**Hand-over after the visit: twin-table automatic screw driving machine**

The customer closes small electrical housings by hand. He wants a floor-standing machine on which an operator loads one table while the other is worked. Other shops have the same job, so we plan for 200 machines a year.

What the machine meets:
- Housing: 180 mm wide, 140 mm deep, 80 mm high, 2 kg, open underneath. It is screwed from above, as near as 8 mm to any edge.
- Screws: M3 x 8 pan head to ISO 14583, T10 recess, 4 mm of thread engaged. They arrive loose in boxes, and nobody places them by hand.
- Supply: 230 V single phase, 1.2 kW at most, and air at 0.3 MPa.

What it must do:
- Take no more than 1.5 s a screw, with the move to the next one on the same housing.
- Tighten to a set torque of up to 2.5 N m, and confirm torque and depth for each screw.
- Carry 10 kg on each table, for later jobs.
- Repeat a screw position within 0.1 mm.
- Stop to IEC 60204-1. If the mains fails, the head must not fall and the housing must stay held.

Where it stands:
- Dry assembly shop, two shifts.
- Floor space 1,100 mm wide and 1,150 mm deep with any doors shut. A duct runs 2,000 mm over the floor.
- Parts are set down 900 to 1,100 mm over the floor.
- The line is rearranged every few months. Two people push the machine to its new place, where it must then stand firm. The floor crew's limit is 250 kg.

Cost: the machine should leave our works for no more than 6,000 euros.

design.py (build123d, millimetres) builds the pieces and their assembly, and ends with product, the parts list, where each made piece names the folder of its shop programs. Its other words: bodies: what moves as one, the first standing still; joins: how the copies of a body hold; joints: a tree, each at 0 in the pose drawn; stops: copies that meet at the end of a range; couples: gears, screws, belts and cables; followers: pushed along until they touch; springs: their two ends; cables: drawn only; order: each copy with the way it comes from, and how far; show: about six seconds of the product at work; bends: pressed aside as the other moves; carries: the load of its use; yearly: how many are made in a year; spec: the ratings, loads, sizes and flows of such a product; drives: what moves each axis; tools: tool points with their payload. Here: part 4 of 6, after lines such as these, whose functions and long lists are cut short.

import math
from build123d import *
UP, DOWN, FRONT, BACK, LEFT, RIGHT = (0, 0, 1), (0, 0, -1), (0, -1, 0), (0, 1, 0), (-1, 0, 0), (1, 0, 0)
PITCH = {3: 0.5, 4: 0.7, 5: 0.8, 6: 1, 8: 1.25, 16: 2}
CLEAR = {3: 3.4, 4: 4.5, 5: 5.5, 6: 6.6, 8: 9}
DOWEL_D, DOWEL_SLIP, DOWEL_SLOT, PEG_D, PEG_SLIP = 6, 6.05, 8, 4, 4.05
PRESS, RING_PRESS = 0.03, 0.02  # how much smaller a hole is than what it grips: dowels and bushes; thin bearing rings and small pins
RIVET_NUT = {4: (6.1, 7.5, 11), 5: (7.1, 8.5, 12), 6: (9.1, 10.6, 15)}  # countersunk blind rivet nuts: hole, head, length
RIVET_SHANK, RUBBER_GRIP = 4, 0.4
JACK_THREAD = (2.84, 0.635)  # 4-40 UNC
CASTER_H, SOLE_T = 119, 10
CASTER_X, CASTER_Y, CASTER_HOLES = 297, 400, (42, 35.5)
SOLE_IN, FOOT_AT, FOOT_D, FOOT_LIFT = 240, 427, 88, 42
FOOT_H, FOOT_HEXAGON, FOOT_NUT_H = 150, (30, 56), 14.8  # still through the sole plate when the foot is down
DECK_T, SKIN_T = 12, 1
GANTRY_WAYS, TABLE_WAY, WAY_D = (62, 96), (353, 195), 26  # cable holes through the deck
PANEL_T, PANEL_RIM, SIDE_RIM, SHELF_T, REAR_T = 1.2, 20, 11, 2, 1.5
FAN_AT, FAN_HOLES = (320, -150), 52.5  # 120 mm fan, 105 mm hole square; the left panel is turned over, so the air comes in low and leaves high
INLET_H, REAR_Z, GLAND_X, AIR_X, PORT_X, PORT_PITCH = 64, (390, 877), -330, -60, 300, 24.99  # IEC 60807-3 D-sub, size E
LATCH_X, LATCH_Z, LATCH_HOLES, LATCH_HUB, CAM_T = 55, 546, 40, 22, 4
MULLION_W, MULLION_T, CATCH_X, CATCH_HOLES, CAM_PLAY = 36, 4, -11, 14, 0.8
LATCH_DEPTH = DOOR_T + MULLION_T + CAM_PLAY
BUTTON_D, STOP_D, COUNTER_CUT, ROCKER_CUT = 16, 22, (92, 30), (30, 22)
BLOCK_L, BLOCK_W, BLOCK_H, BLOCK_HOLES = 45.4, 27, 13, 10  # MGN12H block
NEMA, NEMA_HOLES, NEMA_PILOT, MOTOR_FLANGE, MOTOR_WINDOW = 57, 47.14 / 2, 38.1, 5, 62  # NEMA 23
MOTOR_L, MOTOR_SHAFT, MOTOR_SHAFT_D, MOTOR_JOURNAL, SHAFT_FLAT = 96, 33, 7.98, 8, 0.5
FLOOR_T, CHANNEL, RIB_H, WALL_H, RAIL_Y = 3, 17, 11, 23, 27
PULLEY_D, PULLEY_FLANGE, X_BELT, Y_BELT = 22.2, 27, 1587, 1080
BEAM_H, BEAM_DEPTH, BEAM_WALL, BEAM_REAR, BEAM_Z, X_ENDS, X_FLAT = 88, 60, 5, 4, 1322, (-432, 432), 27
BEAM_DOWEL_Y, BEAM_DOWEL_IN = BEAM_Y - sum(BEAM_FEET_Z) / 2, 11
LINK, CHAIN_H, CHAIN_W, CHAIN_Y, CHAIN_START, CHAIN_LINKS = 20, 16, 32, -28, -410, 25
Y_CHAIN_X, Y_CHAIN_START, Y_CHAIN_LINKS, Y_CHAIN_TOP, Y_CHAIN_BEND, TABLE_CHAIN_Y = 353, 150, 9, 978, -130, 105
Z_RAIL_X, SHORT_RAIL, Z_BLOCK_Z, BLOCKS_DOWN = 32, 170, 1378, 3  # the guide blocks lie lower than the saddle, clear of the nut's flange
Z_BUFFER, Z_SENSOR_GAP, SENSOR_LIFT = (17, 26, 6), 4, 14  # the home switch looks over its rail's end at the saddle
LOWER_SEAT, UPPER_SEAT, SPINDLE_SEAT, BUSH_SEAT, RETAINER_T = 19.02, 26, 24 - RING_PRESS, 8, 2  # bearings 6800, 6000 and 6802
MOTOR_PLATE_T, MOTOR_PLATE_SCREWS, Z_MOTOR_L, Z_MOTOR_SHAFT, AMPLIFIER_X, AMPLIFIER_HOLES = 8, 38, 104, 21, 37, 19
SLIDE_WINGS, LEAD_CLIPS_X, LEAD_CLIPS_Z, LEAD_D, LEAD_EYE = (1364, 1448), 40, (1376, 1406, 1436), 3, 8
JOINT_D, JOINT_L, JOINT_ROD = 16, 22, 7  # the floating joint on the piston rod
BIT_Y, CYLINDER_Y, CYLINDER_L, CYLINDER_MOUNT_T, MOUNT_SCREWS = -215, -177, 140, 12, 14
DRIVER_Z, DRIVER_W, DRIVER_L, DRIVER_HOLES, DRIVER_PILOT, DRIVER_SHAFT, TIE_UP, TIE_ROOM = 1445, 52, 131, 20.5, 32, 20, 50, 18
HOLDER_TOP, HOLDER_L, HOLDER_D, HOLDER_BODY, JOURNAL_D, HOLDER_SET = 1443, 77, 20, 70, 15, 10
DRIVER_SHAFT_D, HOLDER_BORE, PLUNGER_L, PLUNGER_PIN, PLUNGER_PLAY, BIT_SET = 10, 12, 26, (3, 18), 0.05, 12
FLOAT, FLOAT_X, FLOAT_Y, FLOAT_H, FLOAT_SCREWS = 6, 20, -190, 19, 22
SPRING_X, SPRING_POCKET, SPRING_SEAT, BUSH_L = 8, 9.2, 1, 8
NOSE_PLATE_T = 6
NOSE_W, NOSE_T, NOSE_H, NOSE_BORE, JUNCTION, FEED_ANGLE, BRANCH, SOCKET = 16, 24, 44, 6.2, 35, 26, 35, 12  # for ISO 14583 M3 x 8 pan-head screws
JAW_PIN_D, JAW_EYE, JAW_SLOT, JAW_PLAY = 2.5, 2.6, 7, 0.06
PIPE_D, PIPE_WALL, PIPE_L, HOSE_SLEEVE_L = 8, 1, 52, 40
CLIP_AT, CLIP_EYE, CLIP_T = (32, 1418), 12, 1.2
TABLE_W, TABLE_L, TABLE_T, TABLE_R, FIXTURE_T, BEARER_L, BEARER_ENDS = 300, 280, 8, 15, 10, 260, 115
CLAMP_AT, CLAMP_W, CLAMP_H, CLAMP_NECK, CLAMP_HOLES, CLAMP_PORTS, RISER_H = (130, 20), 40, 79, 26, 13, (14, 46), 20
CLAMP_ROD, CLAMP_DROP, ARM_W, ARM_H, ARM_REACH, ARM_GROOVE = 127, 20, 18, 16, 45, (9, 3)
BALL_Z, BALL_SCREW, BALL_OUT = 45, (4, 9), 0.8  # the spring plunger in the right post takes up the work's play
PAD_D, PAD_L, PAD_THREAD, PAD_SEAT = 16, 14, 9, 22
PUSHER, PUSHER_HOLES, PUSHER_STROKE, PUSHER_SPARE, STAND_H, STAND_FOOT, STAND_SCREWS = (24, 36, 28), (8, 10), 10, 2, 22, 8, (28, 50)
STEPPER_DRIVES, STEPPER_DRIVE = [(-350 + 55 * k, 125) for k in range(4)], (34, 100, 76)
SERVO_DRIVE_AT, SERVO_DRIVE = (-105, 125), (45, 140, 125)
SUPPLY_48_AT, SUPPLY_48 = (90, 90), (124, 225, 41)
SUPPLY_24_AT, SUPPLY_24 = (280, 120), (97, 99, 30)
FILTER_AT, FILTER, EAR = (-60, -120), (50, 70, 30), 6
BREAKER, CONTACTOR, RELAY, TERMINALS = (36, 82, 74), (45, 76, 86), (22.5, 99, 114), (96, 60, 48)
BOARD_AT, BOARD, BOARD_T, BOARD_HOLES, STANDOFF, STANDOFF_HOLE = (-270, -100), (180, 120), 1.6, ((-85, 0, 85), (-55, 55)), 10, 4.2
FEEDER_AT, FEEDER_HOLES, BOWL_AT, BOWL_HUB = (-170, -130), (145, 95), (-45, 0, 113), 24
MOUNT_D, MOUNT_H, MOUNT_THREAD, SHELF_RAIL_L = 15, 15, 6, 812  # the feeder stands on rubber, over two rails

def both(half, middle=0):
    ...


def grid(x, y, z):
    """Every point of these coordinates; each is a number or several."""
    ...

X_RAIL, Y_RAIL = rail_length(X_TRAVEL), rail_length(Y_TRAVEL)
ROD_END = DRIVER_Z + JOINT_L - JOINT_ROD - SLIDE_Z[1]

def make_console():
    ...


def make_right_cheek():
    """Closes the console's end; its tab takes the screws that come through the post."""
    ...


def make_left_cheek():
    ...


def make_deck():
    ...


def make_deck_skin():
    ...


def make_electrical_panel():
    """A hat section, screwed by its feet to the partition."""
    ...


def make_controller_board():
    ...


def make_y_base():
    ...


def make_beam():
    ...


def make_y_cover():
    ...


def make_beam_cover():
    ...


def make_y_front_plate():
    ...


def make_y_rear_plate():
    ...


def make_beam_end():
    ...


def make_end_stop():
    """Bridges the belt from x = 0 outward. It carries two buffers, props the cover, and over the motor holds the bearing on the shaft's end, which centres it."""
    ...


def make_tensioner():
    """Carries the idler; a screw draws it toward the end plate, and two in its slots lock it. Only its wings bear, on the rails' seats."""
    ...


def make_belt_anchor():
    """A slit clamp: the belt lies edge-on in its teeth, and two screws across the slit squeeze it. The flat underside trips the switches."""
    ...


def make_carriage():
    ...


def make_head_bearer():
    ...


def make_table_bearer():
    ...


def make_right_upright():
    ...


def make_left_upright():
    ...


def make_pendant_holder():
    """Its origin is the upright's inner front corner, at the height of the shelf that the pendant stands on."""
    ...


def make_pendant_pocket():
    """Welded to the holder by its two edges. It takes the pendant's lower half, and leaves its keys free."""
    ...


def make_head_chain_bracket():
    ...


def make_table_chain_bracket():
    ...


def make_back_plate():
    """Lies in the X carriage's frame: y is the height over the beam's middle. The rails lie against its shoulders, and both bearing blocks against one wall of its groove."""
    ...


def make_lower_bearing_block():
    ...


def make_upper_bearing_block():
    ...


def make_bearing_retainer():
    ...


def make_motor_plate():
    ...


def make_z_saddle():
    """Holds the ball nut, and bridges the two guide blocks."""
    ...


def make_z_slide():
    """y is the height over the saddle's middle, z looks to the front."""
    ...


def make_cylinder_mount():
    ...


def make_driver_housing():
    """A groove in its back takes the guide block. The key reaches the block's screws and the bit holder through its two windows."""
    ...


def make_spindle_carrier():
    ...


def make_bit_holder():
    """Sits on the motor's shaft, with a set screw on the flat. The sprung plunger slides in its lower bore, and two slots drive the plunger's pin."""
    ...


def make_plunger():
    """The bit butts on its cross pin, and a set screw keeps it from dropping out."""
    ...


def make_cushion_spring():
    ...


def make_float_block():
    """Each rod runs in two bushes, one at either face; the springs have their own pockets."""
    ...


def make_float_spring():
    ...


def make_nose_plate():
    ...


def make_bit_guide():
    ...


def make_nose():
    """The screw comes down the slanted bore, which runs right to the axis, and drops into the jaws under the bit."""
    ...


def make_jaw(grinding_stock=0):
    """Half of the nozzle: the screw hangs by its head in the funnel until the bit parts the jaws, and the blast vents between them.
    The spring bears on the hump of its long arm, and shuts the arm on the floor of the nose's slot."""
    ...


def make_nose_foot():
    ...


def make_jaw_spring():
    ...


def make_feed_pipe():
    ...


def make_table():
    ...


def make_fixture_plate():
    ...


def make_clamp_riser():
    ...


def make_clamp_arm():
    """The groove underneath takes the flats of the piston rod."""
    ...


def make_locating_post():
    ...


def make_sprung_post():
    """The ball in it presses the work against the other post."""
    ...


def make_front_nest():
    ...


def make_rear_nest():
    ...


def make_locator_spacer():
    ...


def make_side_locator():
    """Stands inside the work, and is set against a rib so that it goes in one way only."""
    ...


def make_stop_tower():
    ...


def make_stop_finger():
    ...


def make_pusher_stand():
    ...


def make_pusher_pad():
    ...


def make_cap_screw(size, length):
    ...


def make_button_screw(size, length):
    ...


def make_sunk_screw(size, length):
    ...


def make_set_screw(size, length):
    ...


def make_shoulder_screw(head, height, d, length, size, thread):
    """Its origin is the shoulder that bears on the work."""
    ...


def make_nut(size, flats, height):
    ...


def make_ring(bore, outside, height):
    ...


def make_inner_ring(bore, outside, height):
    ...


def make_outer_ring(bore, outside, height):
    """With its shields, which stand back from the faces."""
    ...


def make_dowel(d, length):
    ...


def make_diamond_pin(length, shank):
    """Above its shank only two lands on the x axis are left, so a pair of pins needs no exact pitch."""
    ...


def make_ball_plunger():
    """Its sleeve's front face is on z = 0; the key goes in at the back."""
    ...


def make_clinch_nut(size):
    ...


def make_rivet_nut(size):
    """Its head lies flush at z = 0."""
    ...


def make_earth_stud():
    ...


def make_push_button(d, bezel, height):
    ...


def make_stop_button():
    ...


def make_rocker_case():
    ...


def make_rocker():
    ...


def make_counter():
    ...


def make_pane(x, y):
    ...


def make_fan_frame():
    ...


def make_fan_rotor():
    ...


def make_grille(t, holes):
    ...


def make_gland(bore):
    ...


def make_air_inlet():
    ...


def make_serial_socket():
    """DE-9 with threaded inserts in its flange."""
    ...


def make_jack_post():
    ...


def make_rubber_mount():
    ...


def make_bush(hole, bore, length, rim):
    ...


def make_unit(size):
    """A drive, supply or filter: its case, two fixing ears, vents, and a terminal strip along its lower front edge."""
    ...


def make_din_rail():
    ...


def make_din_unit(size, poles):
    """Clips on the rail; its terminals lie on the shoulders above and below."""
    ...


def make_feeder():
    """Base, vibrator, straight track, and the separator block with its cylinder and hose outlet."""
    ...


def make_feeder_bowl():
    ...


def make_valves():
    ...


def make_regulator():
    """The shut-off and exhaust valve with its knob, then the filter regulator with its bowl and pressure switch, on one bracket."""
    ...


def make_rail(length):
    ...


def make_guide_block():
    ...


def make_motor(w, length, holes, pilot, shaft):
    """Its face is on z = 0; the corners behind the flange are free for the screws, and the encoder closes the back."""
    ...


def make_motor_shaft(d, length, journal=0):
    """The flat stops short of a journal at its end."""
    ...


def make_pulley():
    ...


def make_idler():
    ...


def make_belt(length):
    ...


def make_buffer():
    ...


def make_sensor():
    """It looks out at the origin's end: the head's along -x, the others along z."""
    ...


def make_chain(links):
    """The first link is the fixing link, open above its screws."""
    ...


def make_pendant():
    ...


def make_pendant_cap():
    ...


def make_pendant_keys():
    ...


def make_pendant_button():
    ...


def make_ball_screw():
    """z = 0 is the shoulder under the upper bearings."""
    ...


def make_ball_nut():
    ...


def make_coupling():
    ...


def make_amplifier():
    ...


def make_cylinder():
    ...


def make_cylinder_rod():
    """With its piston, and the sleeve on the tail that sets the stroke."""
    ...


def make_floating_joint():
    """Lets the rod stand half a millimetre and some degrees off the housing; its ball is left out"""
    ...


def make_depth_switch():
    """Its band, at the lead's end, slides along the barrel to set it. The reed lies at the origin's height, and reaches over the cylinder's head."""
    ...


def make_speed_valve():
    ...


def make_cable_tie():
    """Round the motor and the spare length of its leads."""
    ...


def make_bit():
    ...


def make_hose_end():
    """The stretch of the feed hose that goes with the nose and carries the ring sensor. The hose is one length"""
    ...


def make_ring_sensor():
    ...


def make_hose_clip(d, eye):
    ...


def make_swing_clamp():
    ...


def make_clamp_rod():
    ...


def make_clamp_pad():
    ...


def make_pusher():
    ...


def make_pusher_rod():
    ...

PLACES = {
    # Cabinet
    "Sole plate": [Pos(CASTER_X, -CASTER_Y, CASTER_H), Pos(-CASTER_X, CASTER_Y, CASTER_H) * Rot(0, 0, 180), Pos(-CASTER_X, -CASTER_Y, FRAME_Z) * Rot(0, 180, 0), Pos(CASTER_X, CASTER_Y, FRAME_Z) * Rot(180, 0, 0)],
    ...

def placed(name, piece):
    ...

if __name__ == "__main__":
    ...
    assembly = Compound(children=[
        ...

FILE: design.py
        *placed("Catch screw", make_button_screw(3, 10)),  # Catch screw
        *placed("Deck", make_deck()),  # Deck
        *placed("Deck skin", make_deck_skin()),  # Deck skin
        *placed("Deck screw", make_cap_screw(6, 12)),  # Deck screw
        *placed("Deck nut", make_rivet_nut(6)),  # Deck nut
        *placed("Corner screw", make_button_screw(6, 30)),  # Corner screw
        *placed("Deck front screw", make_sunk_screw(6, 30)),  # Deck front screw
        *placed("Deck dowel", make_dowel(DOWEL_D, 20)),  # Deck dowel
        *placed("Deck pin", make_diamond_pin(20, DECK_T)),  # Deck pin
        *placed("Grommet", make_bush(WAY_D, 22, 15, 2.5)),  # Grommet
        *placed("Console", make_console()),  # Console
        *placed("Left cheek", make_left_cheek()),  # Left cheek
        *placed("Right cheek", make_right_cheek()),  # Right cheek
        *placed("Clinch nut", make_clinch_nut(5)),  # Clinch nut
        *placed("Console screw", make_cap_screw(5, 8)),  # Console screw
        *placed("Push button", make_push_button(BUTTON_D, 20, 3.5)),  # Push button
        *placed("Power lamp", make_push_button(BUTTON_D, 22, 7)),  # Power lamp
        *placed("Button nut", make_nut(16, 19, 3)),  # Button nut
        *placed("Stop button", make_stop_button()),  # Stop button
        *placed("Stop button nut", make_nut(22, 26, 4)),  # Stop button nut
        *placed("Rocker case", make_rocker_case()),  # Rocker case
        *placed("Rocker", make_rocker()),  # Rocker
        *placed("Counter", make_counter()),  # Counter
        *placed("Counter digits", make_pane((-43, -17), (2, 13))),  # Counter digits
        *placed("Counter screen", make_pane((-8, 26), both(13))),  # Counter screen
        *placed("Electrical panel", make_electrical_panel()),  # Electrical panel
        *placed("Panel nut", make_clinch_nut(4)),  # Panel nut
        *placed("Panel screw", make_button_screw(4, 8)),  # Panel screw
        *placed("Stepper drive", make_unit(STEPPER_DRIVE)),  # Stepper drive
        *placed("Servo drive", make_unit(SERVO_DRIVE)),  # Servo drive
        *placed("Motor supply", make_unit(SUPPLY_48)),  # Motor supply
        *placed("Control supply", make_unit(SUPPLY_24)),  # Control supply
        *placed("Mains filter", make_unit(FILTER)),  # Mains filter
        *placed("Unit screw", make_button_screw(4, 8)),  # Unit screw
        *placed("DIN rail", make_din_rail()),  # DIN rail
        *placed("DIN rail screw", make_button_screw(4, 6)),  # DIN rail screw
        *placed("Breaker", make_din_unit(BREAKER, 2)),  # Breaker
        *placed("Contactor", make_din_unit(CONTACTOR, 4)),  # Contactor
        *placed("Safety relay", make_din_unit(RELAY, 4)),  # Safety relay
        *placed("Terminal row", make_din_unit(TERMINALS, 16)),  # Terminal row
        *placed("Earth stud", make_earth_stud()),  # Earth stud
        *placed("Earth nut", make_nut(4, 7, 3.2)),  # Earth nut
        *placed("Earth screw", make_button_screw(4, 8)),  # Earth screw
        *placed("Earth washer", make_ring(4.3, 8, 0.5)),  # Earth washer
        *placed("Earth lug", make_ring(4.3, 9, 0.8)),  # Earth lug
        *placed("Standoff", make_ring(3, STANDOFF_HOLE, STANDOFF + SHELF_T)),  # Standoff
        *placed("Controller board", make_controller_board()),  # Controller board
        *placed("Board screw", make_button_screw(3, 8)),  # Board screw
        *placed("Fan frame", make_fan_frame()),  # Fan frame
        *placed("Fan rotor", make_fan_rotor()),  # Fan rotor
        *placed("Fan guard", make_grille(3, CLEAR[4])),  # Fan guard
        *placed("Guard screw", make_button_screw(4, 12)),  # Guard screw
        *placed("Air filter", make_grille(10, 4)),  # Air filter
        *placed("Fan screw", make_button_screw(4, 10)),  # Fan screw
        *placed("Mains gland", make_gland(9)),  # Mains gland
        *placed("Air inlet", make_air_inlet()),  # Air inlet
        *placed("Inlet nut", make_nut(16, 22, 5)),  # Inlet nut
        *placed("Serial socket", make_serial_socket()),  # Serial socket
        *placed("Socket screw", make_jack_post()),  # Socket screw
        *placed("Feeder mount", make_rubber_mount()),  # Feeder mount
        *placed("Feeder", make_feeder()),  # Feeder
        *placed("Feeder bowl", make_feeder_bowl()),  # Feeder bowl
        *placed("Bowl screw", make_cap_screw(8, 35)),  # Bowl screw
        *placed("Valves", make_valves()),  # Valves
        *placed("Regulator", make_regulator()),  # Regulator
        *placed("Shelf screw", make_button_screw(4, 8)),  # Shelf screw
        *placed("Left upright", make_left_upright()),  # Left upright
        *placed("Right upright", make_right_upright()),  # Right upright
        *placed("Upright screw", make_cap_screw(8, 30)),  # Upright screw
        *placed("Beam", make_beam()),  # Beam
        *placed("Beam screw", make_cap_screw(6, 16)),  # Beam screw
        *placed("Beam dowel", make_dowel(DOWEL_D, 16)),  # Beam dowel
        *placed("Beam pin", make_diamond_pin(16, BEAM_DOWEL_IN)),  # Beam pin
        *placed("Y base", make_y_base()),  # Y base
        *placed("Y base screw", make_cap_screw(5, 20)),  # Y base screw
        *placed("X rail", make_rail(X_RAIL)),  # X rail
        *placed("Y rail", make_rail(Y_RAIL)),  # Y rail
        *placed("X rail screw", make_cap_screw(3, 10)),  # X rail screw
        *placed("Y rail screw", make_cap_screw(3, 10)),  # Y rail screw
        *placed("Guide block", make_guide_block()),  # Guide block
        *placed("End stop", make_end_stop()),  # End stop
        *placed("End stop screw", make_cap_screw(4, 25)),  # End stop screw
        *placed("Buffer", make_buffer()),  # Buffer
        *placed("Home sensor", make_sensor()),  # Home sensor
        *placed("Home sensor screw", make_button_screw(3, 10)),  # Home sensor screw
        *placed("Limit sensor", make_sensor()),  # Limit sensor
        *placed("Limit sensor screw", make_button_screw(3, 10)),  # Limit sensor screw
        *placed("Lead bush", make_bush(CLEAR[6], 4, FLOOR_T + SKIN_T + DECK_T, 0.8)),  # Lead bush
        *placed("Beam bush", make_bush(10.5, 7, BEAM_REAR, 1.5)),  # Beam bush
        *placed("Belt motor", make_motor(NEMA, MOTOR_L, NEMA_HOLES, NEMA_PILOT, 8)),  # Belt motor
        *placed("Belt motor shaft", make_motor_shaft(MOTOR_SHAFT_D, MOTOR_SHAFT, MOTOR_JOURNAL)),  # Belt motor shaft
        *placed("Belt motor screw", make_cap_screw(4, 12)),  # Belt motor screw
        *placed("Pulley", make_pulley()),  # Pulley
        *placed("Pulley screw", make_set_screw(4, 5)),  # Pulley screw
        *placed("Outboard bearing inner ring", make_inner_ring(8, 19, 6)),  # Outboard bearing inner ring
        *placed("Outboard bearing outer ring", make_outer_ring(8, 19, 6)),  # Outboard bearing outer ring
        *placed("Tensioner", make_tensioner()),  # Tensioner
        *placed("Tensioner screw", make_cap_screw(4, 12)),  # Tensioner screw
        *placed("Tension screw", make_cap_screw(5, 25)),  # Tension screw
        *placed("Idler", make_idler()),  # Idler
        *placed("Idler bearing inner ring", make_inner_ring(5, 16, 5)),  # Idler bearing inner ring
        *placed("Idler bearing outer ring", make_outer_ring(5, 16, 5)),  # Idler bearing outer ring
        *placed("Idler screw", make_cap_screw(5, 16)),  # Idler screw
        *placed("X belt", make_belt(X_BELT)),  # X belt
        *placed("Y belt", make_belt(Y_BELT)),  # Y belt
        *placed("Belt anchor", make_belt_anchor()),  # Belt anchor
        *placed("Grip screw", make_cap_screw(3, 14)),  # Grip screw
        *placed("Carriage", make_carriage()),  # Carriage
        *placed("Block screw", make_cap_screw(3, 6)),  # Block screw
        *placed("Anchor screw", make_sunk_screw(3, 12)),  # Anchor screw
        *placed("Beam end", make_beam_end()),  # Beam end
        *placed("Y front plate", make_y_front_plate()),  # Y front plate
        *placed("Y rear plate", make_y_rear_plate()),  # Y rear plate
        *placed("Beam end screw", make_cap_screw(4, 16)),  # Beam end screw
        *placed("Y plate screw", make_cap_screw(4, 16)),  # Y plate screw
        *placed("Beam cover", make_beam_cover()),  # Beam cover
        *placed("Y cover", make_y_cover()),  # Y cover
        *placed("Cover screw", make_button_screw(3, 8)),  # Cover screw
        *placed("X chain", make_chain(CHAIN_LINKS)),  # X chain
        *placed("Y chain", make_chain(Y_CHAIN_LINKS)),  # Y chain
        *placed("Chain end", make_chain(2)),  # Chain end
        *placed("Chain screw", make_button_screw(3, 8)),  # Chain screw
        *placed("Chain nut", make_clinch_nut(3)),  # Chain nut
        *placed("Chain end screw", make_button_screw(3, 6)),  # Chain end screw
        *placed("Pendant holder", make_pendant_holder()),  # Pendant holder
        *placed("Pendant pocket", make_pendant_pocket()),  # Pendant pocket
        *placed("Holder screw", make_button_screw(4, 10)),  # Holder screw
        *placed("Pendant", make_pendant()),  # Pendant
        *placed("Pendant cap", make_pendant_cap()),  # Pendant cap
        *placed("Pendant screen", make_pane((-25, 12), (78, 125))),  # Pendant screen
        *placed("Pendant keys", make_pendant_keys()),  # Pendant keys
        *placed("Pendant button", make_pendant_button()),  # Pendant button
        *placed("Head bearer", make_head_bearer()),  # Head bearer
        *placed("Back plate", make_back_plate()),  # Back plate
        *placed("Back plate screw", make_cap_screw(5, 25)),  # Back plate screw
        *placed("Head dowel", make_dowel(DOWEL_D, 24)),  # Head dowel
        *placed("Short rail", make_rail(SHORT_RAIL)),  # Short rail
        *placed("Short rail screw", make_cap_screw(3, 8)),  # Short rail screw
        *placed("Z block", make_guide_block()),  # Z block
        *placed("Z buffer", make_ring(*Z_BUFFER)),  # Z buffer
        *placed("Head sensor", make_sensor()),  # Head sensor
        *placed("Head spacer", make_ring(3.2, 10, SENSOR_LIFT)),  # Head spacer
        *placed("Head sensor screw", make_button_screw(3, 30)),  # Head sensor screw
        *placed("Lower bearing block", make_lower_bearing_block()),  # Lower bearing block
        *placed("Upper bearing block", make_upper_bearing_block()),  # Upper bearing block
        *placed("Bearing block screw", make_cap_screw(4, 20)),  # Bearing block screw
        *placed("Lower bearing inner ring", make_inner_ring(10, 19, 5)),  # Lower bearing inner ring
        *placed("Lower bearing outer ring", make_outer_ring(10, 19, 5)),  # Lower bearing outer ring
        *placed("Upper bearing inner ring", make_inner_ring(10, 26, 8)),  # Upper bearing inner ring
        *placed("Upper bearing outer ring", make_outer_ring(10, 26, 8)),  # Upper bearing outer ring
        *placed("Bearing retainer", make_bearing_retainer()),  # Bearing retainer
        *placed("Retainer screw", make_button_screw(3, 8)),  # Retainer screw
        *placed("Ball screw", make_ball_screw()),  # Ball screw
        *placed("Ball nut", make_ball_nut()),  # Ball nut
        *placed("Ball nut screw", make_button_screw(5, 20)),  # Ball nut screw
        *placed("Bearing spacer", make_ring(10.1, 14, 2)),  # Bearing spacer
        *placed("Lock nut", make_nut(10, 16, 5)),  # Lock nut
        *placed("Coupling", make_coupling()),  # Coupling
        *placed("Motor plate", make_motor_plate()),  # Motor plate
        *placed("Motor plate screw", make_cap_screw(5, 20)),  # Motor plate screw
        *placed("Motor plate dowel", make_dowel(PEG_D, 16)),  # Motor plate dowel
        *placed("Z motor", make_motor(NEMA, Z_MOTOR_L, NEMA_HOLES, NEMA_PILOT, 8)),  # Z motor
        *placed("Z motor shaft", make_motor_shaft(8, Z_MOTOR_SHAFT)),  # Z motor shaft
        *placed("Z motor screw", make_cap_screw(4, 12)),  # Z motor screw
        *placed("Amplifier", make_amplifier()),  # Amplifier
        *placed("Amplifier screw", make_button_screw(3, 8)),  # Amplifier screw
        *placed("Head chain bracket", make_head_chain_bracket()),  # Head chain bracket
        *placed("Head bracket screw", make_button_screw(4, 10)),  # Head bracket screw
        *placed("Hose clip", make_hose_clip(PIPE_D, CLIP_EYE)),  # Hose clip
        *placed("Clip screw", make_button_screw(4, 10)),  # Clip screw
        *placed("Z saddle", make_z_saddle()),  # Z saddle
        *placed("Saddle screw", make_cap_screw(3, 10)),  # Saddle screw
        *placed("Z slide", make_z_slide()),  # Z slide
        *placed("Slide screw", make_sunk_screw(4, 16)),  # Slide screw
        *placed("Slide dowel", make_dowel(PEG_D, 16)),  # Slide dowel
        *placed("Slide rear screw", make_sunk_screw(4, 16)),  # Slide rear screw
        *placed("Lead clip", make_hose_clip(LEAD_D, LEAD_EYE)),  # Lead clip
        *placed("Lead clip screw", make_button_screw(4, 8)),  # Lead clip screw
        *placed("Cylinder mount", make_cylinder_mount()),  # Cylinder mount
        *placed("Cylinder", make_cylinder()),  # Cylinder
        *placed("Cylinder rod", make_cylinder_rod()),  # Cylinder rod
        *placed("Depth switch", make_depth_switch()),  # Depth switch
        *placed("Top switch", make_depth_switch()),  # Top switch
        *placed("Rod nut", make_nut(6, 10, 3)),  # Rod nut
        *placed("Floating joint", make_floating_joint()),  # Floating joint
        *placed("Cylinder valve", make_speed_valve()),  # Cylinder valve
        *placed("Driver block", make_guide_block()),  # Driver block
        *placed("Driver housing", make_driver_housing()),  # Driver housing
        *placed("Housing screw", make_cap_screw(3, 25)),  # Housing screw
        *placed("Spindle carrier", make_spindle_carrier()),  # Spindle carrier
        *placed("Carrier screw", make_cap_screw(4, 25)),  # Carrier screw
        *placed("Spindle bearing inner ring", make_inner_ring(JOURNAL_D, 24, 5)),  # Spindle bearing inner ring
        *placed("Spindle bearing outer ring", make_outer_ring(JOURNAL_D, 24, 5)),  # Spindle bearing outer ring
        *placed("Driver motor", make_motor(DRIVER_W, DRIVER_L, DRIVER_HOLES, DRIVER_PILOT, DRIVER_SHAFT_D)),  # Driver motor
        *placed("Driver shaft", make_motor_shaft(DRIVER_SHAFT_D, DRIVER_SHAFT)),  # Driver shaft
        *placed("Driver screw", make_cap_screw(4, 12)),  # Driver screw
        *placed("Cable tie", make_cable_tie()),  # Cable tie
        *placed("Bit holder", make_bit_holder()),  # Bit holder
        *placed("Holder set screw", make_set_screw(4, 5)),  # Holder set screw
        *placed("Cushion spring", make_cushion_spring()),  # Cushion spring
        *placed("Plunger", make_plunger()),  # Plunger
        *placed("Plunger pin", make_dowel(*PLUNGER_PIN)),  # Plunger pin
        *placed("Bit screw", make_set_screw(3, 3)),  # Bit screw
        *placed("Bit", make_bit()),  # Bit
        *placed("Float block", make_float_block()),  # Float block
        *placed("Float bush", make_ring(6.05, BUSH_SEAT + PRESS, BUSH_L)),  # Float bush
        *placed("Float rod", make_shoulder_screw(10, 4.5, 5.97, FLOAT + FLOAT_H, 5, NOSE_PLATE_T)),  # Float rod
        *placed("Float spring", make_float_spring()),  # Float spring
        *placed("Nose plate", make_nose_plate()),  # Nose plate
        *placed("Bit guide", make_bit_guide()),  # Bit guide
        *placed("Nose", make_nose()),  # Nose
        *placed("Nose foot", make_nose_foot()),  # Nose foot
        *placed("Nose screw", make_sunk_screw(3, 12)),  # Nose screw
        *placed("Jaw", make_jaw()),  # Jaw
        *placed("Jaw pin", make_dowel(JAW_PIN_D, NOSE_W)),  # Jaw pin
        *placed("Jaw spring", make_jaw_spring()),  # Jaw spring
        *placed("Jaw spring screw", make_button_screw(3, 5)),  # Jaw spring screw
        *placed("Feed pipe", make_feed_pipe()),  # Feed pipe
        *placed("Hose sleeve", make_ring(PIPE_D, 12, HOSE_SLEEVE_L)),  # Hose sleeve
        *placed("Hose end", make_hose_end()),  # Hose end
        *placed("Ring sensor", make_ring_sensor()),  # Ring sensor
        *placed("Table bearer", make_table_bearer()),  # Table bearer
        *placed("Table", make_table()),  # Table
        *placed("Table screw", make_sunk_screw(5, 25)),  # Table screw
        *placed("Bearer screw", make_sunk_screw(5, 16)),  # Bearer screw
        *placed("Table dowel", make_dowel(DOWEL_D, 16)),  # Table dowel
        *placed("Table pin", make_diamond_pin(16, TABLE_T)),  # Table pin
        *placed("Table chain bracket", make_table_chain_bracket()),  # Table chain bracket
        *placed("Table bracket screw", make_button_screw(4, 10)),  # Table bracket screw
        *placed("Fixture plate", make_fixture_plate()),  # Fixture plate
        *placed("Fixture screw", make_sunk_screw(6, 16)),  # Fixture screw
        *placed("Clamp riser", make_clamp_riser()),  # Clamp riser
        *placed("Swing clamp", make_swing_clamp()),  # Swing clamp
        *placed("Clamp rod", make_clamp_rod()),  # Clamp rod
        *placed("Riser screw", make_sunk_screw(4, 40)),  # Riser screw
        *placed("Clamp arm", make_clamp_arm()),  # Clamp arm
        *placed("Arm screw", make_cap_screw(6, 25)),  # Arm screw
        *placed("Clamp pad", make_clamp_pad()),  # Clamp pad
        *placed("Pad nut", make_nut(6, 10, 5.2)),  # Pad nut
        *placed("Clamp valve", make_speed_valve()),  # Clamp valve
        *placed("Locating post", make_locating_post()),  # Locating post
        *placed("Sprung post", make_sprung_post()),  # Sprung post
        *placed("Ball plunger", make_ball_plunger()),  # Ball plunger
        *placed("Front nest", make_front_nest()),  # Front nest
        *placed("Rear nest", make_rear_nest()),  # Rear nest
        *placed("Nest screw", make_sunk_screw(5, 25)),  # Nest screw
        *placed("Stop tower", make_stop_tower()),  # Stop tower
        *placed("Pillar screw", make_sunk_screw(5, 20)),  # Pillar screw
        *placed("Stop finger", make_stop_finger()),  # Stop finger
        *placed("Finger screw", make_cap_screw(5, 16)),  # Finger screw
        *placed("Part sensor", make_sensor()),  # Part sensor
        *placed("Part sensor screw", make_button_screw(3, 12)),  # Part sensor screw
        *placed("Locator spacer", make_locator_spacer()),  # Locator spacer
        *placed("Side locator", make_side_locator()),  # Side locator
        *placed("Locator screw", make_cap_screw(4, 50)),  # Locator screw
        *placed("Pusher stand", make_pusher_stand()),  # Pusher stand
        *placed("Stand screw", make_cap_screw(4, 16)),  # Stand screw
        *placed("Pusher", make_pusher()),  # Pusher
        *placed("Pusher rod", make_pusher_rod()),  # Pusher rod
        *placed("Pusher screw", make_cap_screw(3, 35)),  # Pusher screw
        *placed("Pusher pad", make_pusher_pad()),  # Pusher pad
        *placed("Pusher valve", make_speed_valve()),  # Pusher valve
    ])

ALLOY, EXTRUDED, STAINLESS, PHENOLIC = "aluminium 6061-T6", "aluminium 6063-T6", "stainless steel 304", "phenolic laminate"
STEEL, SHEET, GALVANISED = "mild steel S235", "steel DC01", "galvanised steel DX51D"
POWDER, ANODISED, ORANGE = "#d8d6d1 paint", "aluminium", "#c8683c plastic"
STROKE_CYLINDER = "double-rod air cylinder 16 x 85 with adjustable stroke, spring-applied rod lock (free at 0.25 MPa, shut at 0.15 MPa), air cushions at both ends and two 24 V reed switches"


def made(folder, material, finish, **more):
    return {"folder": folder, "material": material, "finish": finish, **more}


def bought(name, **more):
    return {"bought": name, **more}


def locking(screw, **more):
    """For a grip under one diameter: the screw is bought with a locking patch of nylon on its thread, DIN 267-28."""
    return bought(f"{screw} with thread lock patch", **more)


def female(points, way, size, depth, pitch=None):
    return [{"male": False, "d": size, "pitch": pitch or PITCH[size], "from": list(p), "to": [a - depth * b for a, b in zip(p, way)]} for p in points]


def male(*where):
    return [{**thread, "male": True} for thread in female(*where)]


def every(*names):
    return [f"{name}-{k + 1}" for name in names for k in range(len(PLACES[name]))]


def share(k, of, *names):
    """The copies that belong to the k-th of several like units."""
    return [copy for name in names for copy in every(name)[k * len(PLACES[name]) // of:(k + 1) * len(PLACES[name]) // of]]


def spot(place, *point):
    return [round(v, 3) for v in (place * Pos(*point or (0, 0, 0))).position]


def heading(place, way=UP):
    return [round(v, 4) for v in (place * Pos(*way)).position - place.position]


PIECES = {
    # Cabinet
    "Sole plate": made("sole_plate", STEEL, POWDER, threads=female([(FOOT_AT - CASTER_X, CASTER_Y - FOOT_AT, SOLE_T)], UP, 16, SOLE_T)),
    "Front post": made("front_post", STEEL, POWDER),
    "Rear post": made("rear_post", STEEL, POWDER),
    "Frame rail": made("frame_rail", STEEL, POWDER),
    "Door rail": made("door_rail", STEEL, POWDER),
    "Front rail": made("front_rail", STEEL, POWDER),
    "Top rail": made("top_rail", STEEL, POWDER),
    "Gantry rail": made("gantry_rail", STEEL, POWDER),
    "Mullion": made("mullion", STEEL, POWDER),
    "Lower panel": made("lower_panel", SHEET, POWDER),
    "Side panel": made("side_panel", SHEET, POWDER),
    "Shelf": made("shelf", SHEET, POWDER),
    "Shelf nut": bought("CLINCH M4"),
    "Shelf rail": made("shelf_rail", STEEL, POWDER),
    "Partition": made("partition", SHEET, POWDER),
    "Partition nut": bought("CLINCH M4"),
    "Partition bush": bought("cable bush 26 x 22", finish="black rubber", material="rubber"),
    "Inlet panel": made("inlet_panel", SHEET, POWDER),
    "Post nut": bought("countersunk blind rivet nut M4, knurled", finish="zinc steel", material="steel", threads=female([(0, 0, -RIVET_SHANK)], UP, 4, RIVET_NUT[4][2] - RIVET_SHANK)),
    "Rear panel": made("rear_panel", SHEET, POWDER),
    "Rear panel screw": bought("ISO7380 M4x12"),
    "Caster plate": bought("swivel caster with brake, 75 mm nylon wheel, 250 kg", finish="blackened steel", material="steel", grams=450),
    "Caster fork": bought("swivel caster with brake, 75 mm nylon wheel, 250 kg", finish="blackened steel", material="steel", grams=550),
    "Caster wheel": bought("swivel caster with brake, 75 mm nylon wheel, 250 kg", finish="black plastic", material="PA6", grams=260),
    "Caster bolt": locking("ISO4017 M8x12"),
    "Foot": bought("levelling foot M16 x 120, pad 88", finish="chrome", material="steel", grams=640, threads=male([(0, 0, FOOT_H)], UP, 16, FOOT_H - FOOT_HEXAGON[1])),
    "Foot nut": bought("ISO4032 M16"),
    "Left door": made("left_door", SHEET, POWDER),
    "Right door": made("right_door", SHEET, POWDER),
    "Hinge nut": bought("countersunk blind rivet nut M5, knurled", finish="zinc steel", material="steel", threads=female([(0, 0, -RIVET_SHANK)], UP, 5, RIVET_NUT[5][2] - RIVET_SHANK)),
    "Hinge washer": bought("nylon washer 6.2 x 12 x 1", finish="white plastic", material="PA6"),
    "Hinge pin": bought("hardened shoulder screw 6 x 10, M5", finish="steel", material="steel", threads=male([(0, 0, 0)], UP, 5, 9.5)),
    "Latch case": bought("flush push-button cabinet latch 27 x 92", finish="grey paint", material="zinc", grams=90, threads=female(grid(0, both(LATCH_HOLES), 0), DOWN, 3, 4.5)),

    "Latch button": bought("flush push-button cabinet latch 27 x 92", finish="#c0181e plastic"),
    "Latch handle": bought("flush push-button cabinet latch 27 x 92", finish="grey paint", material="zinc", grams=30, threads=female([(0, 0, 0.1 - LATCH_DEPTH - CAM_T)], DOWN, 4, 10)),
    "Latch screw": locking("ISO7380 M3x5"),
    "Latch cam": made("latch_cam", STEEL, "zinc steel"),
    "Cam screw": bought("ISO7380 M4x8"),
    "Cam washer": bought("ISO7089 M4"),
    "Door catch": bought("magnetic door catch 40 x 11", finish="white plastic", grams=12, threads=female(grid(0, both(CATCH_HOLES), 0), DOWN, 3, 8)),
    "Catch screw": bought("ISO7380 M3x10"),
    "Deck": made("deck", ALLOY, "aluminium"),
    "Deck skin": made("deck_skin", STAINLESS, "stainless steel"),
    "Deck screw": locking("ISO4762 M6x12"),
    "Deck nut": bought("countersunk blind rivet nut M6, knurled", finish="zinc steel", material="steel", threads=female([(0, 0, -RIVET_SHANK)], UP, 6, RIVET_NUT[6][2] - RIVET_SHANK)),
    "Corner screw": bought("ISO7380 M6x30"),
    "Deck front screw": bought("ISO10642 M6x30"),
    "Deck dowel": bought("ISO2338 6x20"),
    "Deck pin": bought("ground diamond locating pin, shank 6 m6 x 20", finish="steel", material="steel"),
    "Grommet": bought("cable bush 26 x 22", finish="black rubber", material="rubber"),
    # Console
    "Console": made("console", SHEET, "#dcdee2 paint"),
    "Left cheek": made("left_cheek", SHEET, "#dcdee2 paint"),
    "Right cheek": made("right_cheek", SHEET, "#dcdee2 paint"),
    "Clinch nut": bought("CLINCH M5"),
    "Console screw": locking("ISO4762 M5x8"),
    "Push button": bought("metal push button 16 mm, 24 V 2 A", finish="dark grey paint", material="steel", grams=14, threads=male([(0, 0, 0)], UP, 16, 18, 1)),
    "Power lamp": bought("pilot lamp 16 mm, green, 24 V 0.5 W", finish="#1c6b2c plastic", grams=8, threads=male([(0, 0, 0)], UP, 16, 18, 1)),
    "Button nut": bought("panel nut M16 x 1", finish="chrome", material="brass", threads=female([(0, 0, 3)], UP, 16, 3, 1)),
    "Stop button": bought("emergency stop button 22 mm, 2 NC, 24 V 3 A", finish="#c0182a plastic", grams=40, threads=male([(0, 0, 0)], UP, 22, 16, 1)),
    "Stop button nut": bought("panel nut M22 x 1", finish="black plastic", threads=female([(0, 0, 4)], UP, 22, 4, 1)),
    "Rocker case": bought("snap-in rocker switch, 2 poles, 250 V 16 A, with sleeved tabs", finish="black plastic", grams=14),
    "Rocker": bought("snap-in rocker switch, 2 poles, 250 V 16 A, with sleeved tabs", finish="#9c1018 plastic"),
    "Counter": bought("snap-in screw counter and torque display, 24 V 2 W, RS485", finish="grey plastic", grams=70),
    "Counter digits": bought("snap-in screw counter and torque display, 24 V 2 W, RS485", finish="#401014 plastic"),
    "Counter screen": bought("snap-in screw counter and torque display, 24 V 2 W, RS485", finish="#7fa3bf plastic"),
    # Electrics and air
    "Electrical panel": made("electrical_panel", GALVANISED, "zinc steel"),
    "Panel nut": bought("CLINCH M4"),
    "Panel screw": locking("ISO7380 M4x8"),
    "Stepper drive": bought("closed-loop stepper drive 48 V 5.6 A", finish="black paint", material="aluminium", grams=280),
    "Servo drive": bought("screwdriver servo drive 48 V 150 W, 12 A peak, torque mode, RS485", finish="dark grey plastic", grams=600),
    "Motor supply": bought("switching power supply 230 V to 48 V 12.5 A 600 W, with terminal cover", finish="aluminium", material="aluminium", grams=1100),
    "Control supply": bought("switching power supply 230 V to 24 V 3.2 A 75 W, with terminal cover", finish="aluminium", material="aluminium", grams=250),
    "Mains filter": bought("mains filter 250 V 10 A, with finger-safe terminals", finish="zinc steel", material="steel", grams=200),
    "Unit screw": locking("ISO7380 M4x8"),
    "DIN rail": bought("DIN rail 35 x 7.5, 360 long", finish="zinc steel", material="steel"),
    "DIN rail screw": locking("ISO7380 M4x6"),
    "Breaker": bought("circuit breaker C10, 2 poles, 230 V, with DIN rail clip", finish="white plastic", grams=220),
    "Contactor": bought("contactor 230 V 12 A, coil 24 V, with DIN rail clip", finish="grey plastic", grams=350),
    "Safety relay": bought("two-channel safety relay 24 V 2 W, manual reset, instant and 0.5 s delayed contacts, with DIN rail clip", finish="yellow plastic", grams=190),
    "Terminal row": bought("terminal blocks 16 x 2.5 mm2, 24 A, seven of them for earth, with DIN rail clip", finish="grey plastic", grams=160),
    "Earth stud": bought("weld-on earth stud M4 x 8, flange 9", finish="copper", material="steel", threads=male([(0, 0, 8)], UP, 4, 7)),
    "Earth nut": bought("ISO4032 M4"),
    "Earth screw": bought("ISO7380 M4x8"),
    "Earth washer": bought("toothed lock washer DIN 6797 A4.3", finish="zinc steel", material="steel"),
    "Earth lug": bought("ring terminal M4 for the earth wire", finish="brass", material="brass"),
    "Standoff": bought("STANDOFF M3x12"),
    "Controller board": made("controller_board", "FR4", "green plastic"),
    "Board screw": bought("ISO7380 M3x8"),
    "Fan frame": bought("axial fan 120 x 25, 24 V 3 W", finish="black plastic", grams=110, threads=female(grid(both(FAN_HOLES), both(FAN_HOLES), 0), DOWN, 4, 25)),
    "Fan rotor": bought("axial fan 120 x 25, 24 V 3 W", finish="black plastic", grams=40),
    "Fan guard": bought("finger guard 120 x 120", finish="black plastic", material="PA6"),
    "Guard screw": bought("ISO7380 M4x12"),
    "Air filter": bought("fan filter 120 x 120", finish="black plastic", grams=50, threads=female(grid(both(FAN_HOLES), both(FAN_HOLES), 0), DOWN, 4, 10)),
    "Fan screw": bought("ISO7380 M4x10"),
    "Mains gland": bought("cable gland M16 x 1.5 for 9 mm cord", finish="black plastic", material="PA6", threads=male([(0, 0, 0)], UP, 16, 8, 1.5)),
    "Air inlet": bought("bulkhead push-in fitting for 8 mm tube", finish="chrome", material="brass", threads=male([(0, 0, 0)], UP, 16, 16, 1.5)),
    "Inlet nut": bought("lock nut M16 x 1.5", finish="chrome", material="brass", threads=female([(0, 0, 5)], UP, 16, 5, 1.5)),
    "Serial socket": bought("D-sub 9 socket for RS232", finish="zinc steel", threads=female(grid(both(PORT_PITCH / 2), 0, 0), UP, JACK_THREAD[0], 5, JACK_THREAD[1])),
    "Socket screw": bought("D-sub jack post 4-40 UNC", finish="chrome", material="brass", threads=male([(0, 0, 0)], UP, JACK_THREAD[0], 5.5, JACK_THREAD[1])),
    "Feeder mount": bought("rubber mount 15 x 15, 55 Shore A, M4 stud and M4 socket", finish="black rubber", material="rubber", threads=male([(0, 0, 0)], UP, 4, 8) + female([(0, 0, MOUNT_H)], UP, 4, MOUNT_THREAD)),
    "Feeder": bought("vibrating bowl blow feeder for screws, 230 V 30 W", finish="light grey paint", material="aluminium", grams=7800, threads=female([BOWL_AT], UP, 8, 16)),
    "Feeder bowl": bought("vibrating bowl blow feeder for screws, 230 V 30 W", finish="#4a3a38 paint", material="aluminium", grams=1200),
    "Bowl screw": bought("ISO4762 M8x35"),
    "Valves": bought("manifold of six 5/2 solenoid valves 24 V 1 W, two with spring return and four with two coils and detent, with double check valves with hand release on the two for the clamps, and silencers", finish="aluminium", material="aluminium", grams=1500),
    "Regulator": bought("air filter regulator with lockable shut-off and exhaust valve, pressure switch and a second outlet for 4 mm tube, 0.05 to 0.85 MPa", finish="dark grey paint", material="aluminium", grams=600),
    "Shelf screw": locking("ISO7380 M4x8"),
    # Gantry and belt units
    "Left upright": made("left_upright", ALLOY, ANODISED),
    "Right upright": made("right_upright", ALLOY, ANODISED),
    "Upright screw": bought("ISO4762 M8x30"),
    "Beam": made("beam", EXTRUDED, ANODISED),
    "Beam screw": bought("ISO4762 M6x16"),
    "Beam dowel": bought("ISO2338 6x16"),
    "Beam pin": bought("ground diamond locating pin, shank 6 m6 x 16", finish="steel", material="steel"),
    "Y base": made("y_base", EXTRUDED, ANODISED),
    "Y base screw": bought("ISO4762 M5x20"),
    "X rail": bought("linear guide MGN12H", finish="steel", material="steel"),
    "Y rail": bought("linear guide MGN12H", finish="steel", material="steel"),
    "X rail screw": bought("ISO4762 M3x10"),
    "Y rail screw": bought("ISO4762 M3x10"),
    "Guide block": bought("linear guide MGN12H", finish="steel", material="steel", grams=54, threads=female(grid(both(BLOCK_HOLES), both(BLOCK_HOLES), BLOCK_H), UP, 3, 4)),
    "End stop": made("end_stop", ALLOY, ANODISED),
    "End stop screw": bought("ISO4762 M4x25"),
    "Buffer": bought("polyurethane buffer 15 x 20, 90 Shore A, with M4 stud", finish="black rubber", material="rubber", threads=male([(0, 0, 0)], UP, 4, 8)),
    "Home sensor": bought("flat inductive sensor 24 V, NPN, 4 mm on all metals", finish="black plastic", grams=4),
    "Home sensor screw": bought("ISO7380 M3x10"),
    "Limit sensor": bought("flat inductive sensor 24 V, NPN, 4 mm on all metals", finish="black plastic", grams=4),
    "Limit sensor screw": bought("ISO7380 M3x10"),
    "Lead bush": bought("cable bush 6.6 x 4", finish="black rubber", material="rubber"),
    "Beam bush": bought("cable bush 10.5 x 7", finish="black rubber", material="rubber"),
    "Belt motor": bought("closed-loop stepper motor NEMA 23, 2 N m, 48 V 4.2 A, 4000-count encoder, shaft 8 x 33", finish="black paint", material="steel", grams=1200),
    "Belt motor shaft": bought("closed-loop stepper motor NEMA 23, 2 N m, 48 V 4.2 A, 4000-count encoder, shaft 8 x 33", finish="steel", material="steel"),
    "Belt motor screw": bought("ISO4762 M4x12"),
    "Pulley": bought("timing pulley HTD 3M, 24 teeth, 8 mm bore", finish="aluminium", material="aluminium", threads=female([(0, -PULLEY_D / 2, 0)], FRONT, 4, PULLEY_D / 2 - 4)),
    "Pulley screw": bought("ISO4026 M4x5"),
    "Outboard bearing inner ring": bought("BEARING 698"),
    "Outboard bearing outer ring": bought("BEARING 698"),
    "Tensioner": made("tensioner", "steel C45", "blackened steel"),
    "Tensioner screw": bought("ISO4762 M4x12"),
    "Tension screw": bought("ISO4762 M5x25"),
    "Idler": bought("toothed idler pulley HTD 3M, 24 teeth, 16 mm bore", finish="aluminium", material="aluminium"),
    "Idler bearing inner ring": bought("BEARING 625"),
    "Idler bearing outer ring": bought("BEARING 625"),
    "Idler screw": bought("ISO4762 M5x16"),
    "X belt": bought("steel-cord timing belt HTD 1587-3M-15", finish="black rubber", material="rubber"),
    "Y belt": bought("steel-cord timing belt HTD 1080-3M-15", finish="black rubber", material="rubber"),
    "Belt anchor": made("belt_anchor", ALLOY, "aluminium"),
    "Grip screw": bought("ISO4762 M3x14"),
    "Carriage": made("carriage", ALLOY, ANODISED),
    "Block screw": bought("ISO4762 M3x6"),
    "Anchor screw": bought("ISO10642 M3x12"),
    "Beam end": made("beam_end", ALLOY, ANODISED),
    "Y front plate": made("y_front_plate", ALLOY, ANODISED),
    "Y rear plate": made("y_rear_plate", ALLOY, ANODISED),
    "Beam end screw": bought("ISO4762 M4x16"),
    "Y plate screw": bought("ISO4762 M4x16"),
    "Beam cover": made("beam_cover", "aluminium 5052-H32", ANODISED),
    "Y cover": made("y_cover", STAINLESS, "stainless steel"),
    "Cover screw": locking("ISO7380 M3x8"),
    "X chain": bought("drag chain 12 x 27, 20 mm links, fixed run of X", finish="black plastic", material="PA6"),
    "Y chain": bought("drag chain 12 x 27, 20 mm links, fixed run of Y", finish="black plastic", material="PA6"),
    "Chain end": bought("drag chain 12 x 27, 20 mm links, moving end", finish="black plastic", material="PA6"),
    "Chain screw": bought("ISO7380 M3x8"),
    "Chain nut": bought("CLINCH M3"),
    "Chain end screw": bought("ISO7380 M3x6"),
    "Pendant holder": made("pendant_holder", SHEET, "black paint"),
    "Pendant pocket": made("pendant_pocket", SHEET, "black paint"),
    "Holder screw": locking("ISO7380 M4x10", finish="blackened steel"),
    "Pendant": bought("teach pendant with screen and keys, 24 V 2 W, RS485", finish="black plastic", grams=260),
    "Pendant cap": bought("teach pendant with screen and keys, 24 V 2 W, RS485", finish="#7a2c1c plastic"),
    "Pendant screen": bought("teach pendant with screen and keys, 24 V 2 W, RS485", finish="#b9d2dc plastic"),
    "Pendant keys": bought("teach pendant with screen and keys, 24 V 2 W, RS485", finish="grey plastic"),
    "Pendant button": bought("teach pendant with screen and keys, 24 V 2 W, RS485", finish="#8c1c18 plastic"),
    # Z unit
    "Head bearer": made("head_bearer", ALLOY, ANODISED),
    "Back plate": made("back_plate", ALLOY, ANODISED),
    "Back plate screw": bought("ISO4762 M5x25"),
    "Head dowel": bought("ISO2338 6x24"),
    "Short rail": bought("linear guide MGN12H", finish="steel", material="steel"),
    "Short rail screw": bought("ISO4762 M3x8"),
    "Z block": bought("linear guide MGN12H", finish="steel", material="steel", grams=54, threads=female(grid(both(BLOCK_HOLES), both(BLOCK_HOLES), BLOCK_H), UP, 3, 4)),
    "Z buffer": bought("polyurethane buffer ring 17 x 26 x 6, 90 Shore A", finish="black rubber", material="rubber"),
    "Head sensor": bought("flat inductive sensor 24 V, NPN, 4 mm on all metals from its end", finish="black plastic", grams=4),
    "Head spacer": bought("spacer 3.2 x 10 x 14", finish="aluminium", material="aluminium"),
    "Head sensor screw": bought("ISO7380 M3x30"),
    "Lower bearing block": made("lower_bearing_block", ALLOY, "aluminium"),
    "Upper bearing block": made("upper_bearing_block", ALLOY, "aluminium"),
    "Bearing block screw": bought("ISO4762 M4x20"),
    "Lower bearing inner ring": bought("BEARING 6800"),
    "Lower bearing outer ring": bought("BEARING 6800"),
    "Upper bearing inner ring": bought("BEARING 6000"),
    "Upper bearing outer ring": bought("BEARING 6000"),
    "Bearing retainer": made("bearing_retainer", GALVANISED, "zinc steel"),
    "Retainer screw": locking("ISO7380 M3x8"),
    "Ball screw": bought("ball screw 1620 with flanged nut, ends machined", finish="steel", material="steel", threads=male([(0, 0, 24.5)], UP, 10, 8, 1)),
    "Ball nut": bought("ball screw 1620 with flanged nut, ends machined", finish="steel", material="steel"),
    "Ball nut screw": bought("ISO7380 M5x20"),
    "Bearing spacer": bought("spacer ring 10 x 14 x 2", finish="steel", material="steel"),
    "Lock nut": bought("self-locking bearing nut M10 x 1, 16 across flats", finish="blackened steel", material="steel", threads=female([(0, 0, 5)], UP, 10, 5, 1)),
    "Coupling": bought("slit clamp coupling 25 x 28, bores 8 and 8, 3 N m", finish="aluminium", material="aluminium"),
    "Motor plate": made("motor_plate", ALLOY, ANODISED),
    "Motor plate screw": bought("ISO4762 M5x20"),
    "Motor plate dowel": bought("ISO2338 4x16"),
    "Z motor": bought("closed-loop stepper motor NEMA 23, 1.2 N m, 48 V 3 A, with encoder and 24 V spring brake", finish="black paint", material="steel", grams=1250),
    "Z motor shaft": bought("closed-loop stepper motor NEMA 23, 1.2 N m, 48 V 3 A, with encoder and 24 V spring brake", finish="steel", material="steel"),
    "Z motor screw": bought("ISO4762 M4x12"),
    "Amplifier": bought("sensor junction box and amplifier, 4 inputs, 24 V 1 W", finish="light grey plastic", grams=25),
    "Amplifier screw": bought("ISO7380 M3x8"),
    "Head chain bracket": made("head_chain_bracket", GALVANISED, "zinc steel"),
    "Head bracket screw": locking("ISO7380 M4x10"),
    "Hose clip": bought("nylon P-clip for 8 mm hose", finish="white plastic", material="PA6"),
    "Clip screw": bought("ISO7380 M4x10"),
    "Z saddle": made("z_saddle", ALLOY, ANODISED),
    "Saddle screw": bought("ISO4762 M3x10"),
    "Z slide": made("z_slide", ALLOY, ANODISED),
    "Slide screw": bought("ISO10642 M4x16"),
    "Slide dowel": bought("ISO2338 4x16"),
    "Slide rear screw": bought("ISO10642 M4x16"),
    "Lead clip": bought("nylon P-clip for a 3 mm lead", finish="white plastic", material="PA6"),
    "Lead clip screw": bought("ISO7380 M4x8", finish="blackened steel"),
    # Driver and nose
    "Cylinder mount": made("cylinder_mount", ALLOY, ANODISED, threads=female([(0, 0, 0)], UP, 16, CYLINDER_MOUNT_T, 1.5)),
    "Cylinder": bought(STROKE_CYLINDER, finish="stainless steel", material="aluminium", grams=190, threads=male([(0, 0, 0)], UP, 16, CYLINDER_MOUNT_T, 1.5) + female(grid(-9.5, 0, (10, CYLINDER_L - 19)), LEFT, 5, 4.5)),
    "Cylinder rod": bought(STROKE_CYLINDER, finish="#dedede paint", material="steel", grams=110, threads=male([(0, 0, ROD_END + 14)], UP, 6, 14)),
    "Depth switch": bought(STROKE_CYLINDER, finish="black plastic", grams=6),
    "Top switch": bought(STROKE_CYLINDER, finish="black plastic", grams=6),
    "Rod nut": bought("ISO4035 M6"),
    "Floating joint": bought("floating joint M6 for piston rods", finish="nickel", material="steel", threads=male([(0, 0, 0)], UP, 6, 10) + female([(0, 0, JOINT_L)], UP, 6, JOINT_ROD + 1)),
    "Cylinder valve": bought("elbow speed valve M5 for 4 mm tube", finish="black plastic", grams=8, threads=male([(0, 0, 0)], UP, 5, 3.5)),
    "Driver block": bought("linear guide MGN12H", finish="steel", material="steel", grams=54, threads=female(grid(both(BLOCK_HOLES), both(BLOCK_HOLES), BLOCK_H), UP, 3, 4)),
    "Driver housing": made("driver_housing", ALLOY, ANODISED),
    "Housing screw": bought("ISO4762 M3x25"),
    "Spindle carrier": made("spindle_carrier", ALLOY, ANODISED),
    "Carrier screw": bought("ISO4762 M4x25"),
    "Spindle bearing inner ring": bought("BEARING 6802"),
    "Spindle bearing outer ring": bought("BEARING 6802"),
    "Driver motor": bought("servo motor 48 V 150 W with encoder and 7:1 planetary gear, 3 N m", finish="#26262a paint", material="steel", grams=1050),
    "Driver shaft": bought("servo motor 48 V 150 W with encoder and 7:1 planetary gear, 3 N m", finish="steel", material="steel"),
    "Driver screw": bought("ISO4762 M4x12"),
    "Cable tie": bought("nylon cable tie 3 x 250", finish="light grey plastic", material="PA6"),
    "Bit holder": made("bit_holder", "alloy steel 42CrMo4", "blackened steel"),
    "Holder set screw": bought("ISO4026 M4x5"),
    "Cushion spring": made("cushion_spring", "spring steel", "steel"),
    "Plunger": made("plunger", "alloy steel 42CrMo4", "blackened steel"),
    "Plunger pin": bought("ISO2338 3x18"),
    "Bit screw": bought("ISO4026 M3x3"),
    "Bit": bought("screwdriver bit T10 x 150, shank 4.5 with 4 mm hexagon", finish="steel", material="steel"),
    "Float block": made("float_block", ALLOY, ANODISED),
    "Float bush": bought("plain bush 6 x 8 x 8", finish="bronze", material="bronze"),
    "Float rod": bought("hardened shoulder screw 6 x 25, M5", finish="blackened steel", material="steel", threads=male([(0, 0, 0)], UP, 5, NOSE_PLATE_T)),
    "Float spring": made("float_spring", "spring steel", "steel"),
    "Nose plate": made("nose_plate", "steel C45", "nickel"),
    "Bit guide": made("bit_guide", "phosphor bronze", "nickel"),
    "Nose": made("nose", "alloy steel 42CrMo4", "blackened steel"),
    "Nose foot": made("nose_foot", "stainless steel 303", "stainless steel"),
    "Nose screw": bought("ISO10642 M3x12"),
    "Jaw": made("jaw", "tool steel O1", "steel"),
    "Jaw pin": bought("ISO2338 2.5x16"),
    "Jaw spring": made("jaw_spring", "spring steel", "blackened steel", flexible=True),
    "Jaw spring screw": locking("ISO7380 M3x5"),
    "Feed pipe": made("feed_pipe", STAINLESS, "stainless steel"),
    "Hose sleeve": bought("bored-through union for 8 mm tube, with a gripping clip at each end", finish="#cfcfcf plastic", material="acetal (POM)"),
    "Hose end": bought("polyurethane feed hose 8 x 6, its last 140 mm", finish="#cfcfcf plastic", material="TPU"),
    "Ring sensor": bought("ring sensor for screws in an 8 mm hose, 24 V, with hose clip", finish="black plastic", grams=30),
    # Tables and fixtures
    "Table bearer": made("table_bearer", ALLOY, ANODISED),
    "Table": made("table", ALLOY, ANODISED),
    "Table screw": bought("ISO10642 M5x25"),
    "Bearer screw": bought("ISO10642 M5x16"),
    "Table dowel": bought("ISO2338 6x16"),
    "Table pin": bought("ground diamond locating pin, shank 6 m6 x 16", finish="steel", material="steel"),
    "Table chain bracket": made("table_chain_bracket", GALVANISED, "zinc steel"),
    "Table bracket screw": locking("ISO7380 M4x10"),
    "Fixture plate": made("fixture_plate", PHENOLIC, ORANGE),
    "Fixture screw": bought("ISO10642 M6x16"),
    "Clamp riser": made("clamp_riser", ALLOY, ANODISED),
    "Swing clamp": bought("swing clamp air cylinder, 25 mm bore, 90 degrees, one left-hand and one right-hand a table, with two reed switches", finish="aluminium", material="aluminium", grams=260, threads=female(grid(both(CLAMP_HOLES), both(CLAMP_HOLES), 0), DOWN, 4, 13) + female(grid(CLAMP_W / 2, 0, CLAMP_PORTS), RIGHT, 5, 5)),
    "Clamp rod": bought("swing clamp air cylinder, 25 mm bore, 90 degrees, one left-hand and one right-hand a table, with two reed switches", finish="blackened steel", material="steel", threads=female([(0, 0, ARM_GROOVE[1])], UP, 6, 15)),
    "Riser screw": bought("ISO10642 M4x40"),
    "Clamp arm": made("clamp_arm", "steel C45", "blackened steel", threads=female([(0, -ARM_REACH, ARM_H)], UP, 6, ARM_H)),
    "Arm screw": bought("ISO4762 M6x25", finish="blackened steel"),
    "Clamp pad": bought("rubber-tipped clamp spindle M6", finish="black rubber", material="steel", threads=male([(0, 0, ARM_H - 1)], UP, 6, ARM_H + 6)),
    "Pad nut": bought("ISO4032 M6", finish="blackened steel"),
    "Clamp valve": bought("elbow speed valve M5 for 4 mm tube", finish="black plastic", grams=8, threads=male([(0, 0, 0)], UP, 5, 3.5)),
    "Locating post": made("locating_post", "stainless steel 303", "stainless steel"),
    "Sprung post": made("sprung_post", "stainless steel 303", "stainless steel"),
    "Ball plunger": bought("ball spring plunger M4 x 9, 8 to 14 N", finish="steel", material="steel", threads=male([(0, 0, 0)], UP, *BALL_SCREW)),
    "Front nest": made("front_nest", PHENOLIC, ORANGE),
    "Rear nest": made("rear_nest", PHENOLIC, ORANGE),
    "Nest screw": bought("ISO10642 M5x25"),
    "Stop tower": made("stop_tower", ALLOY, ANODISED),
    "Pillar screw": bought("ISO10642 M5x20"),
    "Stop finger": made("stop_finger", "steel C45", "nickel"),
    "Finger screw": bought("ISO4762 M5x16"),
    "Part sensor": bought("flat diffuse light sensor 24 V, NPN, 25 mm from its broad face", finish="black plastic", grams=4),
    "Part sensor screw": bought("ISO7380 M3x12"),
    "Locator spacer": made("locator_spacer", ALLOY, "aluminium"),
    "Side locator": made("side_locator", ALLOY, ANODISED),
    "Locator screw": bought("ISO4762 M4x50", finish="blackened steel"),
    "Pusher stand": made("pusher_stand", ALLOY, ANODISED),
    "Stand screw": bought("ISO4762 M4x16", finish="blackened steel"),
    "Pusher": bought("compact air cylinder 12 x 10", finish="aluminium", material="aluminium", grams=55, threads=female(grid(PUSHER[0] / 2, (-10, 2), PUSHER[2] / 2), RIGHT, 5, 4.5)),
    "Pusher rod": bought("compact air cylinder 12 x 10", finish="steel", material="steel", threads=male([(0, 0, PAD_SEAT + 8)], UP, 4, 8)),
    "Pusher screw": bought("ISO4762 M3x35"),
    "Pusher pad": made("pusher_pad", "acetal (POM)", "white plastic"),
    "Pusher valve": bought("elbow speed valve M5 for 4 mm tube", finish="black plastic", grams=8, threads=male([(0, 0, 0)], UP, 5, 3.5)),
}

AXES = ("x", "y1", "y2")
TABLE_BODIES = ("left table", "right table")
CARRIED = ("Guide block", "Carriage", "Belt anchor", "Grip screw", "Block screw", "Anchor screw", "Chain end", "Chain nut", "Chain end screw")
FIXTURE_PIECES = ("Table bearer", "Table", "Table screw", "Bearer screw", "Table dowel", "Table pin", "Table chain bracket", "Table bracket screw", "Fixture plate", "Fixture screw",
                  "Clamp riser", "Swing clamp", "Riser screw", "Clamp valve", "Locating post", "Sprung post", "Ball plunger", "Front nest", "Rear nest", "Nest screw", "Stop tower", "Pillar screw",
                  "Stop finger", "Finger screw", "Part sensor", "Part sensor screw", "Locator spacer", "Side locator", "Locator screw", "Pusher stand", "Stand screw",
                  "Pusher", "Pusher screw", "Pusher valve")


def earth(k):
    """The k-th earth stud, and what goes on it in turn."""
    return [f"Earth {name}-{k}" for name in ("stud", "lug", "washer", "nut")]


BODIES = {
    "frame": [],
    "x carriage": share(0, 3, *CARRIED) + share(0, 3, "Short rail", "Short rail screw") + share(1, 3, "Short rail", "Short rail screw")
    + every("Head bearer", "Back plate", "Back plate screw", "Head dowel", "Z buffer", "Lower bearing block", "Upper bearing block", "Bearing block screw", "Lower bearing outer ring",
            "Upper bearing outer ring", "Bearing retainer", "Retainer screw", "Motor plate", "Motor plate screw", "Motor plate dowel", "Z motor", "Z motor screw", "Amplifier", "Amplifier screw",
            "Head chain bracket", "Head bracket screw", "Head sensor", "Head spacer", "Head sensor screw") + share(0, 2, "Hose clip", "Clip screw"),
    "z screw": every("Ball screw", "Lower bearing inner ring", "Upper bearing inner ring", "Bearing spacer", "Lock nut", "Coupling", "Z motor shaft"),
    "z slide": share(2, 3, "Short rail", "Short rail screw")
    + every("Z block", "Z saddle", "Saddle screw", "Ball nut", "Ball nut screw", "Z slide", "Slide screw", "Slide dowel", "Slide rear screw", "Lead clip", "Lead clip screw",
            "Cylinder mount", "Cylinder", "Depth switch", "Top switch", "Cylinder valve", "Float block", "Float bush", "Float spring"),
    "driver": every("Cylinder rod", "Rod nut", "Floating joint", "Driver block", "Driver housing", "Housing screw", "Spindle carrier", "Carrier screw", "Spindle bearing outer ring", "Driver motor",
                    "Driver screw", "Cable tie"),
    "spindle": every("Driver shaft", "Bit holder", "Holder set screw", "Cushion spring", "Spindle bearing inner ring"),
    "bit": every("Plunger", "Plunger pin", "Bit screw", "Bit"),
    "nose": every("Float rod", "Nose plate", "Bit guide", "Nose", "Nose foot", "Nose screw", "Jaw pin", "Jaw spring", "Jaw spring screw", "Feed pipe", "Hose sleeve", "Hose end", "Ring sensor"),
    **{f"jaw {k}": [f"Jaw-{k}"] for k in (1, 2)},
    **{body: share(k + 1, 3, *CARRIED) + share(k, 2, *FIXTURE_PIECES) for k, body in enumerate(TABLE_BODIES)},
    **{f"{axis} pulley": share(k, 3, "Belt motor shaft", "Pulley", "Pulley screw", "Outboard bearing inner ring") for k, axis in enumerate(AXES)},
    **{f"{axis} idler": share(k, 3, "Idler", "Idler bearing outer ring") for k, axis in enumerate(AXES)},
    **{f"clamp {k + 1}": share(k, 4, "Clamp rod", "Clamp arm", "Arm screw", "Clamp pad", "Pad nut") for k in range(4)},
    **{f"pusher {k + 1}": share(k, 2, "Pusher rod", "Pusher pad") for k in range(2)},
    "left door": every("Left door") + earth(6),
    "right door": every("Right door", "Latch case", "Latch button", "Latch screw") + earth(7),
    "latch": every("Latch handle", "Latch cam", "Cam washer", "Cam screw"),
    **{f"fork {k}": [f"Caster fork-{k}"] for k in range(1, 5)},
    **{f"wheel {k}": [f"Caster wheel-{k}"] for k in range(1, 5)},
    **{f"{name.lower()} {k}": [f"{name}-{k}"] for name in ("Foot", "Foot nut") for k in range(1, 5)},
    "fan": every("Fan rotor"),
}


def joined(how, *pairs):
    return [[a, b, how] for firsts, seconds in pairs for a in firsts for b in seconds]


def paired(how, firsts, seconds):
    return [[a, b, how] for a, b in zip(firsts, seconds)]


FRONT_LEFT, FRONT_RIGHT, REAR_LEFT, REAR_RIGHT = every("Front post", "Rear post")
